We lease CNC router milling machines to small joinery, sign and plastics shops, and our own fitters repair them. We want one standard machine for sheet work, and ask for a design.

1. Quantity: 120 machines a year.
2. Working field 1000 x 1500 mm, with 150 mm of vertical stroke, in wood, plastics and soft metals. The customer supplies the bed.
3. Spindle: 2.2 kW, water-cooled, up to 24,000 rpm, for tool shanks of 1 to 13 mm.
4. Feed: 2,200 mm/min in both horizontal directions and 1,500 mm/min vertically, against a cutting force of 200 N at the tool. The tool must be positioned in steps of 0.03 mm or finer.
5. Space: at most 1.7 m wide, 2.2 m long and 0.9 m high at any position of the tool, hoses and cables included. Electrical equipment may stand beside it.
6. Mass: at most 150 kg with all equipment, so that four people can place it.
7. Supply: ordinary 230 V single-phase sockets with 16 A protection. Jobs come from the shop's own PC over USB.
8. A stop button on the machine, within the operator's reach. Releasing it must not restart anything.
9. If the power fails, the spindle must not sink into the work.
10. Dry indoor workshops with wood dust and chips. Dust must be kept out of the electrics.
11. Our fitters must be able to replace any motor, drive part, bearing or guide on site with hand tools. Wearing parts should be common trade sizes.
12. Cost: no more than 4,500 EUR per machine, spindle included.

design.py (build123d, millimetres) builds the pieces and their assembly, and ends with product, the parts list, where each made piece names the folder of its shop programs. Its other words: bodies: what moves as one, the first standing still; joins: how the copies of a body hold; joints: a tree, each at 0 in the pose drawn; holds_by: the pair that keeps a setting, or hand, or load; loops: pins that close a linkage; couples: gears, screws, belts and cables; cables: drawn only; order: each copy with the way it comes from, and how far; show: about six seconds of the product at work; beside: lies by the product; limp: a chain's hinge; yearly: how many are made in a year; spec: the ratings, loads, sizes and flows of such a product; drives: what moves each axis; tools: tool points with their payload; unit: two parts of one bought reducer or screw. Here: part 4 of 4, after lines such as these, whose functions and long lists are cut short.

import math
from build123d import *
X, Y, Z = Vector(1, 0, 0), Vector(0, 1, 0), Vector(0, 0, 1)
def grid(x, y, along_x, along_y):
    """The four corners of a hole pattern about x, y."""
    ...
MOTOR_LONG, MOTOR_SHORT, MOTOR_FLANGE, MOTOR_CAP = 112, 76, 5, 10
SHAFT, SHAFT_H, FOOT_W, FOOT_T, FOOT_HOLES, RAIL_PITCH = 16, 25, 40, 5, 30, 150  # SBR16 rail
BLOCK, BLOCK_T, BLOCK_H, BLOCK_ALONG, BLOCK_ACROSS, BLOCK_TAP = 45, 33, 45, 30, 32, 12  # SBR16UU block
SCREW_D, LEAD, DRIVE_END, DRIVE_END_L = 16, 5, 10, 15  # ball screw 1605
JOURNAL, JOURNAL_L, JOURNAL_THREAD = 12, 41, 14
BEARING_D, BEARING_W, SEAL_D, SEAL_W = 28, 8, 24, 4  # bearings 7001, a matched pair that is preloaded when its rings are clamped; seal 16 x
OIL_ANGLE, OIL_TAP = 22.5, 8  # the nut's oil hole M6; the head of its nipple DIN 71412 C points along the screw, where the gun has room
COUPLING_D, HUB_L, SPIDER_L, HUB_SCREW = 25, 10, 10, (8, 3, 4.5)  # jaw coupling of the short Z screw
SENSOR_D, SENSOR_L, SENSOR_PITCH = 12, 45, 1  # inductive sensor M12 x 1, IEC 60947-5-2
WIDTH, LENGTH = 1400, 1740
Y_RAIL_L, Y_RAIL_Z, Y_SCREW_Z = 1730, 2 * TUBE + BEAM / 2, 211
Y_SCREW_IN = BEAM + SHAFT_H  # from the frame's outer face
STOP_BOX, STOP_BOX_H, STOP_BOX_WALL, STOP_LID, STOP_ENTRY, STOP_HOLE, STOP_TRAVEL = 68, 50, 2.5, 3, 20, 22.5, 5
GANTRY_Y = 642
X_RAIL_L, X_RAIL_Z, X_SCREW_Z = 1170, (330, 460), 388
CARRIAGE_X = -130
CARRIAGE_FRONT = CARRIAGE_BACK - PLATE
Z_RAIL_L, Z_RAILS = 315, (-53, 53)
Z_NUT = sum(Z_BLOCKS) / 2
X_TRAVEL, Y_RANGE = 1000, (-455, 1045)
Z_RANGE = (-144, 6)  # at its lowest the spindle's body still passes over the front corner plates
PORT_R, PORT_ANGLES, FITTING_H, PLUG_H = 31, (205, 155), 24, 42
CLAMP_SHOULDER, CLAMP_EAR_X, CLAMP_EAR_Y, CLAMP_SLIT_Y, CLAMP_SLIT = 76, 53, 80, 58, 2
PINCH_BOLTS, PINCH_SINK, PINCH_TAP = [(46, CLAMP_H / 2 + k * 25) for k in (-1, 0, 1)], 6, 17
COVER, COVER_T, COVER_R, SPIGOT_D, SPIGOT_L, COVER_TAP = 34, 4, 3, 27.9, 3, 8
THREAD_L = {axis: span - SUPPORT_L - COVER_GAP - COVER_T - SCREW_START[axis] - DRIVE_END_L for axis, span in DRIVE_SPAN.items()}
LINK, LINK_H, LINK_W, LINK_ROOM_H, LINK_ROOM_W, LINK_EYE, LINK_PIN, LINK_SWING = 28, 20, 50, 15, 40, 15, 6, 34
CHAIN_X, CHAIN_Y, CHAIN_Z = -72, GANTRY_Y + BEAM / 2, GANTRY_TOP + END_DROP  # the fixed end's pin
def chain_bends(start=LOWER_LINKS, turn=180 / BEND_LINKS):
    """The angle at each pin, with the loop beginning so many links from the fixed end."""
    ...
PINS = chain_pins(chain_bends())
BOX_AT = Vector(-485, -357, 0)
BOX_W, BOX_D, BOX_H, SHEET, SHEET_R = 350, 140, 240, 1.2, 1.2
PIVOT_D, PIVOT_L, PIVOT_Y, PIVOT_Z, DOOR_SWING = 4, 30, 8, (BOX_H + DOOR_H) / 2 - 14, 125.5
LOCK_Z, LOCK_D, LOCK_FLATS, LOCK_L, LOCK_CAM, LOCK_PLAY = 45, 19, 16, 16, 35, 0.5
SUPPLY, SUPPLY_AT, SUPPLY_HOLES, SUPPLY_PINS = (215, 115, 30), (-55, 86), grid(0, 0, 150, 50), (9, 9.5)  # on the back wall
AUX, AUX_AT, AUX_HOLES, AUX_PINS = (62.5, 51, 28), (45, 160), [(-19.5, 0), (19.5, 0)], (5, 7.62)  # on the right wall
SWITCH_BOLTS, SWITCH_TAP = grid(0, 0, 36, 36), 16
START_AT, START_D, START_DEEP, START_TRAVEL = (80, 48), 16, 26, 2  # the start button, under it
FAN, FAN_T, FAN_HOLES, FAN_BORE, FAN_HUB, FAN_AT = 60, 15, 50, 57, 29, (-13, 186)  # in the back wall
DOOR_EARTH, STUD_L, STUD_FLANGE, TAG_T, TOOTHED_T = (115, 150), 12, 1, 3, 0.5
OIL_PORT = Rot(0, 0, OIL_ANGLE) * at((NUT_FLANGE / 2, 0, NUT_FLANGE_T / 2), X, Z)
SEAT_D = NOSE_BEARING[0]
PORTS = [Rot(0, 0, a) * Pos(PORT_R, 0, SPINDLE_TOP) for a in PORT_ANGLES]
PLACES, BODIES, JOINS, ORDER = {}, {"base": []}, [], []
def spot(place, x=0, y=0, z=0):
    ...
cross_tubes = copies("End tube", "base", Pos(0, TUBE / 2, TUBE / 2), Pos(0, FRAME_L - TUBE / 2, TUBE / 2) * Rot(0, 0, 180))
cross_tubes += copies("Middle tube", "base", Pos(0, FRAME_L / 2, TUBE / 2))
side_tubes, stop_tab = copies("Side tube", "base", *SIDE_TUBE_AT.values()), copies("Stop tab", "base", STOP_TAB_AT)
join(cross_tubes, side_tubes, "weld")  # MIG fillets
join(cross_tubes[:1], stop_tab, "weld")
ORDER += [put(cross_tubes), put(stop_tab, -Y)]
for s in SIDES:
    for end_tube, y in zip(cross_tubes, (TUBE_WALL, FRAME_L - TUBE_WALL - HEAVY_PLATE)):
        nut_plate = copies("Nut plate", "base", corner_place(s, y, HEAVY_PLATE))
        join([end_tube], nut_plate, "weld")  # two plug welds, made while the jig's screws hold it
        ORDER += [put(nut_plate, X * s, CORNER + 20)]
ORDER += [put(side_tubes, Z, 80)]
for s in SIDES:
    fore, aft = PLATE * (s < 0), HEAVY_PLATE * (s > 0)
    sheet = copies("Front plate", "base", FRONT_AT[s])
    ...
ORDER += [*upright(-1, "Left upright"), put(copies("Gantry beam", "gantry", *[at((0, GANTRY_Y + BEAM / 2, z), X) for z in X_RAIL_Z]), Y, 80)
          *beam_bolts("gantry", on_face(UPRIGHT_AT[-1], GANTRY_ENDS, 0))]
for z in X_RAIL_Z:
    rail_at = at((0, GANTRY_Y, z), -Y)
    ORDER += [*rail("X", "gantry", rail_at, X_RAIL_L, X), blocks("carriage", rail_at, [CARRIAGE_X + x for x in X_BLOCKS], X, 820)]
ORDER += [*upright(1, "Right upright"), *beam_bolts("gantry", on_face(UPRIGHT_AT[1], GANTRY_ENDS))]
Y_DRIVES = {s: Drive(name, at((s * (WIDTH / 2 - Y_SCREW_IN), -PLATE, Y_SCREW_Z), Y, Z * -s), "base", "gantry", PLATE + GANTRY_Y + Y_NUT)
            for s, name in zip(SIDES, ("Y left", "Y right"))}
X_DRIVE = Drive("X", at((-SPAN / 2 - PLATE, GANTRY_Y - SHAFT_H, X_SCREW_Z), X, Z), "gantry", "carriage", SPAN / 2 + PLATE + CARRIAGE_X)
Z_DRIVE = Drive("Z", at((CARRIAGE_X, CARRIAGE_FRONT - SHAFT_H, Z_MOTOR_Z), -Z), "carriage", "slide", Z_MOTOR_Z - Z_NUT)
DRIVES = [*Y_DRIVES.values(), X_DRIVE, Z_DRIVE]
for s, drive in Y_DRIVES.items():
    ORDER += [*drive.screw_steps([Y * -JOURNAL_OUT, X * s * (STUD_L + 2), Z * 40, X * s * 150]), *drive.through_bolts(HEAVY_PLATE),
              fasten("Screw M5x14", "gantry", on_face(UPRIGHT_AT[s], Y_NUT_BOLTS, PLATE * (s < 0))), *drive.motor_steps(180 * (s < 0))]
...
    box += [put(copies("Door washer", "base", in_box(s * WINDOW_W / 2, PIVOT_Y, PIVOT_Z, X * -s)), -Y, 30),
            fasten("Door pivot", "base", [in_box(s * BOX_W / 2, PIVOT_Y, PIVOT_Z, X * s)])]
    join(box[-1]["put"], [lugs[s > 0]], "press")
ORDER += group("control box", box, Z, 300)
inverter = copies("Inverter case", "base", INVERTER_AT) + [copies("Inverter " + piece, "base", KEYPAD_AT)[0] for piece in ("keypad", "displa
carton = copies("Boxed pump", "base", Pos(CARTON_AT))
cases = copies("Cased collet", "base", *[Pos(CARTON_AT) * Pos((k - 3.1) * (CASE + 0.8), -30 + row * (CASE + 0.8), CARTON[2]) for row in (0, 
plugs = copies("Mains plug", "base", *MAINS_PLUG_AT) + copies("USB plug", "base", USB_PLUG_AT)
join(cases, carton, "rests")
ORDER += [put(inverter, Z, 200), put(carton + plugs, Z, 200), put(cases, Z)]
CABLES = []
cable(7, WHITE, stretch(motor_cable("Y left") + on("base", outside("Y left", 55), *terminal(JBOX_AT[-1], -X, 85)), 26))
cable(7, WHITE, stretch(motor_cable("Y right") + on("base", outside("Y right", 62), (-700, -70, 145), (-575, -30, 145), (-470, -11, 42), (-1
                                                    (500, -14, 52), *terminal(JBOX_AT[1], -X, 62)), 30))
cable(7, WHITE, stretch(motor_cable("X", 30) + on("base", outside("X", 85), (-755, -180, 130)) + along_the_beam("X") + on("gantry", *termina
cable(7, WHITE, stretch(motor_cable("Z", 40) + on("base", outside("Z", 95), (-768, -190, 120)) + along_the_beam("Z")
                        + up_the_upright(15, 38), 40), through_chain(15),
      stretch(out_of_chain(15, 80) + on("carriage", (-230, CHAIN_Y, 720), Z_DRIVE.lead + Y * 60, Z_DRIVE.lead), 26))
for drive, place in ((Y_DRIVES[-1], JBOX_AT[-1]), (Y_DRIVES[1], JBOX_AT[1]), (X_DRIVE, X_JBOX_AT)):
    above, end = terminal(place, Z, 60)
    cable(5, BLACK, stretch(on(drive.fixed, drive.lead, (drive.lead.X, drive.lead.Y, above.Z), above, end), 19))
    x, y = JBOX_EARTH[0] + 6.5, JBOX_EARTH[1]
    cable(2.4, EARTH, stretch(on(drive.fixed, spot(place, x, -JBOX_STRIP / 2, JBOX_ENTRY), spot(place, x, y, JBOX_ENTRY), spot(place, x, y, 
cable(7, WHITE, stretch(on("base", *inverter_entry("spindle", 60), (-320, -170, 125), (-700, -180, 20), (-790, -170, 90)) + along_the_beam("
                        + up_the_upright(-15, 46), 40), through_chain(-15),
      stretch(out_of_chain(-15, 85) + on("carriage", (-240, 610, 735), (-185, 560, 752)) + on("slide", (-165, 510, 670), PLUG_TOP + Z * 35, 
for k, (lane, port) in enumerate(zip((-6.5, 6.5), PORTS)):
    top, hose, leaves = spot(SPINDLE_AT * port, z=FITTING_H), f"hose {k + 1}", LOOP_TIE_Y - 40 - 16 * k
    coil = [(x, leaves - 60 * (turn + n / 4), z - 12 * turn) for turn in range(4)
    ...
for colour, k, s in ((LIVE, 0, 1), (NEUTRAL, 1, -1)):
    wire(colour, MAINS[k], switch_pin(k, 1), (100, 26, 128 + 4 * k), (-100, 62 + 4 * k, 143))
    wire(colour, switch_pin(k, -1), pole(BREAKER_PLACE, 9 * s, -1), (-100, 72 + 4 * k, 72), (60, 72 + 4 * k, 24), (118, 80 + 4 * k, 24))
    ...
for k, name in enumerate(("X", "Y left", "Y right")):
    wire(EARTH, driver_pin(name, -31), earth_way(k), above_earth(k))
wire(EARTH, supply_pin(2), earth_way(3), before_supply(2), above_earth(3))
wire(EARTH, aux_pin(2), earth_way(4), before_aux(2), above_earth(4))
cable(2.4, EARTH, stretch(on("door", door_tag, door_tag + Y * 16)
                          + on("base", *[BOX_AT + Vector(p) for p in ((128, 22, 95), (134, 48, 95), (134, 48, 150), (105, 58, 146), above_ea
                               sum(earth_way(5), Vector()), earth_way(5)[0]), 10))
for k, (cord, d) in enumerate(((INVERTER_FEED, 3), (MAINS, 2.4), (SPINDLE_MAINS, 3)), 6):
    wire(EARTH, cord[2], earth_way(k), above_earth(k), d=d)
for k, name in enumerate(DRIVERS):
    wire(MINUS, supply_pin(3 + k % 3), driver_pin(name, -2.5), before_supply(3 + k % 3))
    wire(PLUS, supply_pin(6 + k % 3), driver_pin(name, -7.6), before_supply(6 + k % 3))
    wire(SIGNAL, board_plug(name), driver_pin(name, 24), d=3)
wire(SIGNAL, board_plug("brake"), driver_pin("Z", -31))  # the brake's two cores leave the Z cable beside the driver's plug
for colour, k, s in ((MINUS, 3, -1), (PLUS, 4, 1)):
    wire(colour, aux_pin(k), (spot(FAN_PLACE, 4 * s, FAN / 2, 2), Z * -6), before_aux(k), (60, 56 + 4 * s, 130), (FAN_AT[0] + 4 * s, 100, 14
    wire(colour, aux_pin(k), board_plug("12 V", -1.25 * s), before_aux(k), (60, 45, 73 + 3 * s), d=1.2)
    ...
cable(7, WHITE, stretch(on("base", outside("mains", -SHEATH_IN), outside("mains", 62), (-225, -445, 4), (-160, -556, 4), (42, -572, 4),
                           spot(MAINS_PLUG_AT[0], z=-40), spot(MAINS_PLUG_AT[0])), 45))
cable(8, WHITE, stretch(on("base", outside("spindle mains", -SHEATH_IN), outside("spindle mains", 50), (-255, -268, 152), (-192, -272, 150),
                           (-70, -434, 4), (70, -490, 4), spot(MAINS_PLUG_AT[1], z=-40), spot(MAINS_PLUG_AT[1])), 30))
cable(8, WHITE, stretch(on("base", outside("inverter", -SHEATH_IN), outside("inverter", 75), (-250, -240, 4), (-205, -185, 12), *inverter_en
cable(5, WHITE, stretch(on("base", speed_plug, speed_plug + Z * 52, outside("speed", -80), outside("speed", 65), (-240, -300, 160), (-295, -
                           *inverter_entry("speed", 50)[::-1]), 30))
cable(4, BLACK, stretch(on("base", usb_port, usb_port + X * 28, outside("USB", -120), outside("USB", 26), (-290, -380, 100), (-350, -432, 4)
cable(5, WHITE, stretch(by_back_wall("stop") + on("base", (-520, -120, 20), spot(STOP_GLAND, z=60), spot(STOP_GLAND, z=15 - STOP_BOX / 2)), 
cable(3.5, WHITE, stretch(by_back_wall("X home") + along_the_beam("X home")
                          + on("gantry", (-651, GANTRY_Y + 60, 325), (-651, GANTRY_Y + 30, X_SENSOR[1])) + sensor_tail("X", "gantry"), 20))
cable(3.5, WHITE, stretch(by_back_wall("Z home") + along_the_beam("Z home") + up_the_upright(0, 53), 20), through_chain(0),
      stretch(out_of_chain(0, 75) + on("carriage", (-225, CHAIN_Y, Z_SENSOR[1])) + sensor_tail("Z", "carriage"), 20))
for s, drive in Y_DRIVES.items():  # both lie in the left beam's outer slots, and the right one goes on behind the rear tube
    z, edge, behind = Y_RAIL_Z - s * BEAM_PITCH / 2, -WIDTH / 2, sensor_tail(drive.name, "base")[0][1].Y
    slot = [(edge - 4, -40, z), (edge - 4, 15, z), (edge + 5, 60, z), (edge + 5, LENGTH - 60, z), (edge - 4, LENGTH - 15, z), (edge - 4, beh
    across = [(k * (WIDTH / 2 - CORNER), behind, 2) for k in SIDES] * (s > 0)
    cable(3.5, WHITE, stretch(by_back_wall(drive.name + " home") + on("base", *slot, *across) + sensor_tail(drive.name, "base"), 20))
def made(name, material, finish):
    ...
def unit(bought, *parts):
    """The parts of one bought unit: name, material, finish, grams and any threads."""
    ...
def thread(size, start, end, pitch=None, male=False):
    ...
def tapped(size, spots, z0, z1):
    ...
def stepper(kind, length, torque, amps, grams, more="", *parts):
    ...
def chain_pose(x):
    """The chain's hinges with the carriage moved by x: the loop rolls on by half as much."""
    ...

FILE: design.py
def routing():
    moves = [({"y": -330}, 0.8), ({"z": Z_RANGE[0]}, 0.7)]
    moves += [({"x": LINK * k, **chain_pose(LINK * k)}, 0.07) for k in range(1, 19)] + [({"y": 480}, 1.3)]
    moves += [({"x": LINK * k, "y": 120 + 20 * k, **chain_pose(LINK * k)}, 0.07) for k in range(17, -1, -1)] + [({"y": 0}, 0.3), ({"z": 0}, 0.6)]
    return [{"move": {**move, "spindle": round(360 * sum(t for _, t in moves[:k + 1]))}, "seconds": seconds, "steady": True} for k, (move, seconds) in enumerate(moves)]


STEEL, SHEET_STEEL, PROFILE = "mild steel S235", "steel DC01", "aluminium 6063-T6"
BLUE, RED, GREY = "#1c4596 paint", "#a82a34 paint", "#d3d6cf paint"
RAILS = {"Y": Y_RAIL_L, "X": X_RAIL_L, "Z": Z_RAIL_L}
HUB_THREAD = thread(3, (HUB_SCREW[0], -0.5, HUB_SCREW[2]), (HUB_SCREW[0], -9, HUB_SCREW[2]))
STANDARD = {
    "Beam bolt": "ISO4762 M8x25", "Washer M8": "ISO7089 M8", "Frame screw": "ISO7380 M6x20", "Chain screw": "ISO7380 M5x10", "Sunk screw": "ISO10642 M5x14",
    **{f"Screw {size}": f"ISO4762 {size}" for size in ("M3x10", "M4x14", "M5x10", "M5x12", "M5x14", "M5x16", "M5x20", "M5x40", "M6x16", "M6x20", "M6x30", "M6x40", "M8x10")},
    **{f"Pan screw {size}": f"ISO7045 {size}" for size in ("M3x4", "M3x6", "M4x5", "M4x8", "M4x12", "M4x20", "M4x25")},
    "Oil plug": "ISO4026 M6x6", "Lid screw": "TAPPING 2.9x9.5", "Nut M4": "ISO4032 M4", "Nut M5": "ISO7040 M5", "Standoff": "STANDOFF M3x8", "Door washer": "NYLON M4"}

product = {
    "name": "Moving-gantry CNC router 1000 x 1500 x 150",
    "yearly": 120,
    "pieces": {
        **made("End tube", STEEL, BLUE), **made("Middle tube", STEEL, BLUE), **made("Side tube", STEEL, BLUE),
        **made("Front plate", STEEL, BLUE), **made("Rear plate", STEEL, BLUE), **made("Nut plate", STEEL, BLUE), **made("Z stop", STEEL, "blackened steel"),
        **made("Frame shim", "galvanised steel DX51D", "zinc steel"), **made("Stop tab", STEEL, BLUE), **made("Slide cheek", STEEL, BLUE),
        **made("Side beam", PROFILE, "aluminium"), **made("Gantry beam", PROFILE, "aluminium"),
        **made("Left upright", STEEL, RED), **made("Right upright", STEEL, RED), **made("Rib", STEEL, RED),
        **made("Carriage plate", STEEL, BLUE), **made("Spindle plate", STEEL, BLUE), **made("Motor shelf", STEEL, BLUE), **made("Chain bracket", STEEL, BLUE),
        **made("Nut housing", "aluminium 6061-T6", "aluminium"),
        **made("Support housing", STEEL, "blackened steel"), **made("Support cover", STEEL, "blackened steel"),
        **made("Bearing spacer", "steel C45", "blackened steel"),
        **made("Box front", SHEET_STEEL, GREY), **made("Box shell", SHEET_STEEL, GREY), **made("Box door", SHEET_STEEL, GREY),
        **made("Door keeper", SHEET_STEEL, GREY), **made("Vent cover", SHEET_STEEL, GREY), **made("Door lug", SHEET_STEEL, GREY), **made("Interface board", "FR4", "green plastic"),
        **unit("supported round linear rail SBR16 with open ball bushing blocks SBR16UU",
               *[(f"{axis} rail foot", "aluminium", "aluminium", 0.95 * length) for axis, length in RAILS.items()],
               *[(f"{axis} rail shaft", "hardened shaft steel", "chrome", 1.57 * length) for axis, length in RAILS.items()],
               ("Rail block", "aluminium", "aluminium", 100, *tapped(5, grid(0, 0, BLOCK_ALONG, BLOCK_ACROSS), BLOCK_H, BLOCK_H - BLOCK_TAP)),
               ("Ball bushing", "bearing steel", "blackened steel", 50)),
        **unit("ball screw and nut SFU1605, C7, cut to length, ends machined",
               *[(f"{axis} ball screw", "bearing steel", "bright steel", 1.4 * length + 45,
                  thread(JOURNAL, (0, 0, length + JOURNAL_L - JOURNAL_THREAD), (0, 0, length + JOURNAL_L), 1, True)) for axis, length in THREAD_L.items()],
               ("Ball nut", "bearing steel", "grey steel", 220, thread(6, spot(OIL_PORT), spot(OIL_PORT, z=-OIL_TAP)))),
        **unit("grease nipple M6, DIN 71412 C, 90 degrees", ("Grease nipple", "steel", "zinc steel", 8.3, thread(6, (0, 0, 0), (0, 0, -5.5), male=True))),
        **unit("inductive proximity sensor M12 x 1, flush, 4 mm, NPN NC, 10 to 30 V, with lock nut and 5 m chain-rated lead",
               ("Home sensor", "brass", "nickel", 25, thread(SENSOR_D, (0, 0, 0), (0, 0, SENSOR_L - 5), male=True)),
               ("Sensor nut", "brass", "nickel", 4, thread(SENSOR_D, (0, 0, 0), (0, 0, 4)))),
        **unit("angular contact ball bearing 7001, 12 x 28 x 8, in matched pairs DF with light preload",
               ("Bearing inner ring", "bearing steel", "bright steel", 7), ("Bearing outer ring", "bearing steel", "bright steel", 15)),
        **unit("rotary shaft seal 16 x 24 x 4, NBR", ("Shaft seal", "rubber NBR", "black rubber", 2)),
        **unit("self-locking bearing nut M12 x 1", ("Lock nut", "steel", "blackened steel", 12, thread(JOURNAL, (0, 0, 0), (0, 0, 8), 1))),
        **unit("jaw coupling 25 x 30, clamp hubs 8 and 10, 5 N m", ("Motor hub", "aluminium", "aluminium", 14, HUB_THREAD),
               ("Screw hub", "aluminium", "aluminium", 13, HUB_THREAD), ("Spider", "TPU", "red plastic", 4)),
        **unit("single-disc coupling 29 x 23, clamp hubs 8 and 10, 4 N m", ("Disc motor hub", "aluminium", "aluminium", 15, HUB_THREAD),
               ("Disc screw hub", "aluminium", "aluminium", 14, HUB_THREAD), ("Coupling disc", "stainless steel 304", "stainless steel", 4)),
        **unit("spindle mounting clamp 80 mm, 78 high, as sold with the spindle",
               ("Spindle clamp", "aluminium", "aluminium", 930, *[thread(6, (x, CLAMP_SLIT_Y, z), (x, CLAMP_SLIT_Y - PINCH_TAP, z)) for x, z in PINCH_BOLTS])),
        **stepper("Motor", MOTOR_LONG, 3, 4.2, 1550), **stepper("Z motor", MOTOR_SHORT, 1.9, 2.8, 1050,
                                                                         ", with rear brake 1 N m, closed without power, coil 12 V DC 6 W", ("Z motor brake", "steel", "black paint", 350)),
        **unit("water-cooled spindle motor 80 mm, 2.2 kW, 220 V, 8 A, 24000 rpm, ER20",
               ("Spindle shell", "stainless steel 304", "stainless steel", 2050), ("Spindle nose", "aluminium", "black paint", 250),
               ("Spindle cap", "aluminium", "black paint", 480), ("Spindle stator", "laminated steel", "copper", 1300),
               ("Spindle shaft", "steel", "bright steel", 1080, thread(SEAT_D, (0, 0, 8), (0, 0, 23), 1.5, True)),
               ("Nose bearing inner ring", "bearing steel", "bright steel", 28), ("Nose bearing outer ring", "bearing steel", "bright steel", 50),
               ("Tail bearing inner ring", "bearing steel", "bright steel", 10), ("Tail bearing outer ring", "bearing steel", "bright steel", 20),
               ("Hose fitting", "brass", "nickel", 14), ("Spindle plug", "zinc", "chrome", 60)),
        **unit("collet ER20, 6 mm", ("Collet", "spring steel", "bright steel", 40)),
        **unit("collet nut ER20-A, M25 x 1.5", ("Collet nut", "steel", "blackened steel", 60, thread(SEAT_D, (0, 0, 6), (0, 0, 20), 1.5))),
        **unit("cable drag chain 15 x 40, pitch 28, radius 48, with end brackets", ("Chain link", "PA6", "black plastic", 8),
               ("Chain fixed end", "PA6", "black plastic", 16), ("Chain moving end", "PA6", "black plastic", 16)),
        **unit("nylon cable tie, 3.6 wide", ("Cable tie", "PA6", "black plastic", 0.5)),
        **unit("nylon cable tie 150 x 3.6", ("Loop tie", "PA6", "black plastic", 0.6)),
        **unit("round junction box 76 x 47 with two cord grips and a 5-pole terminal block, 10 A", ("Junction box", "ABS", "white plastic", 34),
               ("Lead grip", "PA6", "black plastic", 1.2), ("Cord grip", "PA6", "black plastic", 1),
               ("Junction lid", "ABS", "white plastic", 14), ("Junction terminals", "PA6", "grey plastic", 14)),
        **unit("digital stepper driver DM542, 20 to 50 V, 4.2 A peak",
               ("Stepper driver", "aluminium", "black paint", 260), ("Driver plugs", "PA6", "green plastic", 22)),
        **unit("enclosed power supply 36 V 350 W, 9.7 A, 215 x 115 x 30, with terminal cover",
               ("Motor supply", "aluminium", "aluminium", 760, *tapped(4, SUPPLY_HOLES, 0, 5)), ("Motor supply cover", "PC V0", "clear", 2)),
        **unit("enclosed power supply 12 V 15 W, 1.3 A, 62.5 x 51 x 28, with terminal cover",
               ("Logic supply", "aluminium", "aluminium", 130, *tapped(3, AUX_HOLES, 0, 4)), ("Logic supply cover", "PC V0", "clear", 1)),
        **unit("dust filter 60 x 60 with washable mat and clip-on grille", ("Filter base", "ABS V0", "black plastic", 3),
               ("Filter mat", "foam", "black foam", 0.4), ("Filter grille", "ABS V0", "black plastic", 6)),
        **unit("washable filter mat, 5 thick, squeezed to 4 by its cover, cut to 228 x 22 with two holes", ("Vent mat", "foam", "black foam", 0.9)),
        **unit("brass earth terminal bar, 9 ways", ("Earth bar", "brass", "brass", 66)),
        **unit("cabinet fan 60 x 15, 12 V 1.6 W, 28 m3/h", ("Fan frame", "PBT", "black plastic", 24), ("Fan rotor", "PBT", "black plastic", 17)),
        **unit("flanged weld stud M4 x 12 for earthing", ("Earth stud", STEEL, "copper", 1.2, thread(4, (0, 0, 2), (0, 0, STUD_L), male=True))),
        **unit("cable tie mount for slot 8, nylon", ("Tie mount", "PA6", "black plastic", 1)),
        **unit("top-hat rail 35 x 7.5, EN 60715", ("DIN rail", "steel", "zinc steel", 32)),
        **unit("miniature circuit breaker C10, 2 poles, 230 V 10 A", ("Circuit breaker", "PA6", "light grey plastic", 200)),
        **unit("modular contactor 25 A, 4 NO with 1 NO auxiliary, coil 12 V DC 4 W", ("Contactor", "PA6", "light grey plastic", 280)),
        **unit("load-break main switch 20 A, 4 poles, 0-1, for panel mounting, plate 48 x 48",
               ("Main switch body", "PA6", "black plastic", 80, *tapped(4, SWITCH_BOLTS, -SHEET, -SHEET - SWITCH_TAP)),
               ("Main switch plate", "ABS", "grey plastic", 9), ("Main switch knob", "PA6", "black plastic", 8)),
        **unit("momentary push button for a 16 mm hole, 1 NO, 3 A",
               ("Start button body", "PA6", "black plastic", 7, thread(START_D, (0, 0, 0), (0, 0, -12), 1, True)), ("Start button cap", "PA6", "green plastic", 1),
               ("Start button nut", "PA6", "black plastic", 0.5, thread(START_D, (0, 0, 0), (0, 0, 3), 1))),
        **unit("enclosure 68 x 68 x 53 with one 22 mm hole", ("Stop box", "ABS", "grey plastic", 50), ("Stop box lid", "ABS", "yellow plastic", 13)),
        **unit("latching emergency stop switch for a 22 mm hole, 2 NC, 230 V 6 A",
               ("Stop button body", "PA6", "black plastic", 14, thread(22, (0, 0, -10), (0, 0, 0), 1.5, True)), ("Stop button head", "PA6", "red plastic", 14),
               ("Stop button nut", "PA6", "grey plastic", 4, thread(22, (0, 0, 0), (0, 0, 6), 1.5)), ("Stop button contacts", "PA6", "grey plastic", 28)),
        **unit("cam lock 19 x 16, cam 35", ("Lock barrel", "zinc", "chrome", 18, thread(LOCK_D, (0, 0, 0), (0, 0, -LOCK_L), 1, True)),
               ("Lock plug", "zinc", "chrome", 14), ("Lock cam", "steel", "zinc steel", 9),
               ("Lock nut M19", "steel", "zinc steel", 3, thread(LOCK_D, (0, 0, 0), (0, 0, 3), 1))),
        **unit("cable gland M12 x 1.5, cable 3.5 to 7 mm, nylon", ("Cable gland", "PA6", "light grey plastic", 4, thread(12, (0, 0, 0), (0, 0, -8), 1.5, True)),
               ("Gland nut", "PA6", "light grey plastic", 1, thread(12, (0, 0, 0), (0, 0, 5), 1.5))),
        **unit("cable gland M16 x 1.5, cable 4.5 to 10 mm, nylon", ("Power gland", "PA6", "light grey plastic", 6, thread(16, (0, 0, 0), (0, 0, -8), 1.5, True)),
               ("Power gland nut", "PA6", "light grey plastic", 1.5, thread(16, (0, 0, 0), (0, 0, 5), 1.5))),
        **unit("split strain relief bushing, hole 16, round cord 4", ("USB cord grip", "PA6", "black plastic", 2)),
        **unit("flanged button head screw M5 x 10, steel 10.9", ("Flange screw", "steel", "zinc steel", 2.8, thread(5, (0, 0, 0), (0, 0, -10), male=True))),
        **unit("slotted spring pin ISO 8752 4 x 30, heavy duty, 11.24 kN", ("Door pivot", "spring steel", "blackened steel", 1.77)),
        **unit("toothed lock washer DIN 6797 A, M4", ("Toothed washer", "spring steel", "zinc steel", 0.1)),
        **unit("earth ring terminal M4", ("Earth tag", "copper", "tin", 3)),
        **unit("hammer nut for profile 30, slot 8, M5, steel", ("Hammer nut", "mild steel", "zinc steel", 3.6, thread(5, (0, 0, 1.6), (0, 0, -4.2)))),
        **unit("dust-tight frequency inverter IP66, 2.2 kW, 230 V single phase to 3 x 220 V, 10 A, 400 Hz, with heat sink and fan outside its sealed room",
               ("Inverter case", "ABS V0", "#3b4044 plastic", 4000),
               ("Inverter keypad", "ABS", "grey plastic", 50), ("Inverter display", "PC", "red plastic", 4), ("Inverter knob", "ABS", "black plastic", 3)),
        **unit("submersible coolant pump 230 V 75 W, packed in its carton", ("Boxed pump", "card", "#cfe0ec paint", 1000)),
        **unit("spare collet ER20 in its case, set of 1 to 13 mm", ("Cased collet", "PP", "yellow plastic", 45)),
        **unit("mains plug CEE 7/7, 230 V 16 A", ("Mains plug", "PVC", "white plastic", 45)),
        **unit("USB type A plug", ("USB plug", "PVC", "black plastic", 8)),
        **{name: {"bought": size, "finish": "white plastic" if "NYLON" in size else "zinc steel"} for name, size in STANDARD.items()}},
    "bodies": BODIES,
    "joins": JOINS,  # besides these, screws in tapped holes are set with thread locker
    # The controller counts the limits of x, y and z from the home sensors, at the left, rear and top, and squares the gantry on the two of Y.
    # Steel stops lie 2 to 3 past the limits; at the front the uprights' toes meet the corner plates after 7.
    "joints": [
        {"name": "y", "type": "slide", "on": "base", "moves": "gantry", "at": [WIDTH / 2 - Y_SCREW_IN, GANTRY_Y, Y_RAIL_Z], "axis": Y, "range": Y_RANGE},
        {"name": "x", "type": "slide", "on": "gantry", "moves": "carriage", "at": [CARRIAGE_X, GANTRY_Y - SHAFT_H, X_RAIL_Z[1]], "axis": X,
         "range": [-X_TRAVEL / 2 - CARRIAGE_X, X_TRAVEL / 2 - CARRIAGE_X]},
        {"name": "z", "type": "slide", "on": "carriage", "moves": "slide", "at": [CARRIAGE_X + Z_RAILS[1], CARRIAGE_FRONT - SHAFT_H, Z_NUT], "axis": Z, "range": Z_RANGE},
        {"name": "spindle", "type": "hinge", "on": "slide", "moves": "spindle", "at": spot(NOSE_SEATS[1]), "axis": -Z},
        *[{"name": d.body, "type": "hinge", "on": d.fixed, "moves": d.body, "at": spot(d.cover_at, z=SPIGOT_L + BEARING_W), "axis": d.way} for d in DRIVES],
        *[{"name": f"chain {k + 1}", "type": "hinge", "on": before, "moves": body, "at": spot(place), "axis": -Y, "range": [-bend, LINK_SWING - bend], "limp": True}
          for k, (before, body, place, bend) in enumerate(zip(["gantry"] + LINK_BODIES, LINK_BODIES, LINK_AT, chain_bends()))],
        {"name": "door", "type": "hinge", "on": "base", "moves": "door", "at": BOX_AT + Vector(0, PIVOT_Y, PIVOT_Z), "axis": -X, "range": [0, DOOR_SWING], "holds_by": "hand"},
        {"name": "lock", "type": "hinge", "on": "door", "moves": "lock", "at": spot(LOCK_PLACE), "axis": Y, "range": [0, 90], "holds_by": ["Lock barrel-1", "Lock plug-1"]},
        {"name": "stop button", "type": "slide", "on": "base", "moves": "stop button", "at": spot(STOP_PLACE), "axis": -Z, "range": [0, STOP_TRAVEL],
         "holds_by": ["Stop button body-1", "Stop button head-1"]},  # it latches when pressed, and is pulled to let go
        {"name": "start button", "type": "slide", "on": "base", "moves": "start button", "at": spot(START_PLACE), "axis": X, "range": [0, START_TRAVEL]},
        {"name": "main switch", "type": "hinge", "on": "base", "moves": "main switch", "at": spot(SWITCH_PLACE), "axis": X, "range": [0, 60],
         "holds_by": ["Main switch body-1", "Main switch knob-1"]},
        {"name": "fan", "type": "hinge", "on": "base", "moves": "fan", "at": spot(FAN_PLACE, z=FAN_T / 2), "axis": -Y}],
    "loops": [{"between": [LINK_BODIES[-1], "carriage"], "at": [PINS[-1][0], CHAIN_Y, PINS[-1][1]], "axis": Y}],
    "couples": [{"follows": d.body, "drive": d.axis.lower(), "ratio": -360 / LEAD * round(sum(d.way)), "between": d.screw + d.nut, "unit": True} for d in DRIVES],
    # Thrust is torque x 2 pi x 0.9 / 5 mm. At the drivers' 3 A rms the long motors give 2.1 N m at a stand and about 1.3 running;
    # at 2.7 A rms the Z motor gives 1.8 and about 0.9.
    "drives": [*[{"joint": d.axis.lower(), "by": d.stator + d.rotor, "rated": 1470, "peak": 2370, "speed": 36.7} for d in DRIVES[:3]],
               {"joint": "z", "by": Z_DRIVE.stator + Z_DRIVE.rotor, "rated": 1010, "peak": 2030, "speed": 25},
               {"joint": "spindle", "by": ["Spindle stator-1", "Spindle shaft-1"], "rated": 0.87, "peak": 1.3, "speed": 24000 * 6}],
    "tools": [{"on": "Collet nut-1", "at": spot(SPINDLE_AT), "payload_kg": 0.2}],

    # Both mains cords enter the box, and the four-pole main switch parts both. The four-pole contactor feeds every drive.
    # 230 V, 10 A: the first cord and the two-pole breaker; from there the 12 V supply, and through two poles of the contactor the 36 V supply.
    # 230 V, up to 16 A: the second cord, protected by the wall socket's 16 A breaker, and through the contactor's other two poles the inverter.
    # Earth: both cords to the bar on the box's welded studs; from there both supplies, the inverter with the spindle, the door, both front plates and the gantry.
    # Stop: one contact of the button drops the contactor, which holds itself and comes in again only by the start button.
    # The other shuts the board's buffers, and with them the step pulses and the inverter's run contact, and halts the controller.
    # The buffers stay shut until the start button is pressed.
    # 36 V, 9.7 A: four drivers, set to 4.2 A peak, Z to 3.8. Y left, Y right and X: a cable to a junction box, then the motor's lead. Z: one cable, through the chain.
    # 3 x 220 V, 8 A: inverter to the spindle's plug, through the chain.
    # 12 V, 1.3 A, of which 1.2 is used: the fan, and the interface board. It feeds the contactor's coil, from the same line but two seconds later
    # the Z motor's brake, when the drivers hold, and the four home sensors, each by its own lead
    # and input, and makes 5 V step, direction and enable for the drivers, and 0 to 10 V and a run contact for the inverter.
    # There are no encoders, and only the Z motor has a brake, of 1 N m, which closes without power.
    # The slide's 10 kg turn the Z screw with 0.07 N m, against an estimated 0.09 to 0.12 even without the brake:
    # the motor's detent 0.04 to 0.07, the two lip seals 0.04, and bearings and wipers 0.01. All axes are homed again after a stop.
    "cables": CABLES,  # the leads to the board end in keyed XH plugs, and the loose Y loop rolls as the gantry runs
    "order": ORDER,
    "show": routing(),
    "beside": front + shell + inverter + carton + cases,  # box and inverter stand loose, but are wired to the machine
    "spec": {"grams": 123000,
             "volts": 230, "watts": 2900,
             "loads": [{"on": "Collet nut-1", "newtons": 200, "way": Y, "at": spot(SPINDLE_AT)}],
             # The flow is the spindle's own jacket; the hoses reach the pump only once it is unpacked
             "flows": [{"of": "water", "bar": 0.5, "in": spot(SPINDLE_AT * PORTS[0], z=FITTING_H - 2), "out": spot(SPINDLE_AT * PORTS[1], z=FITTING_H - 2), "bore": 2.5}]},
}
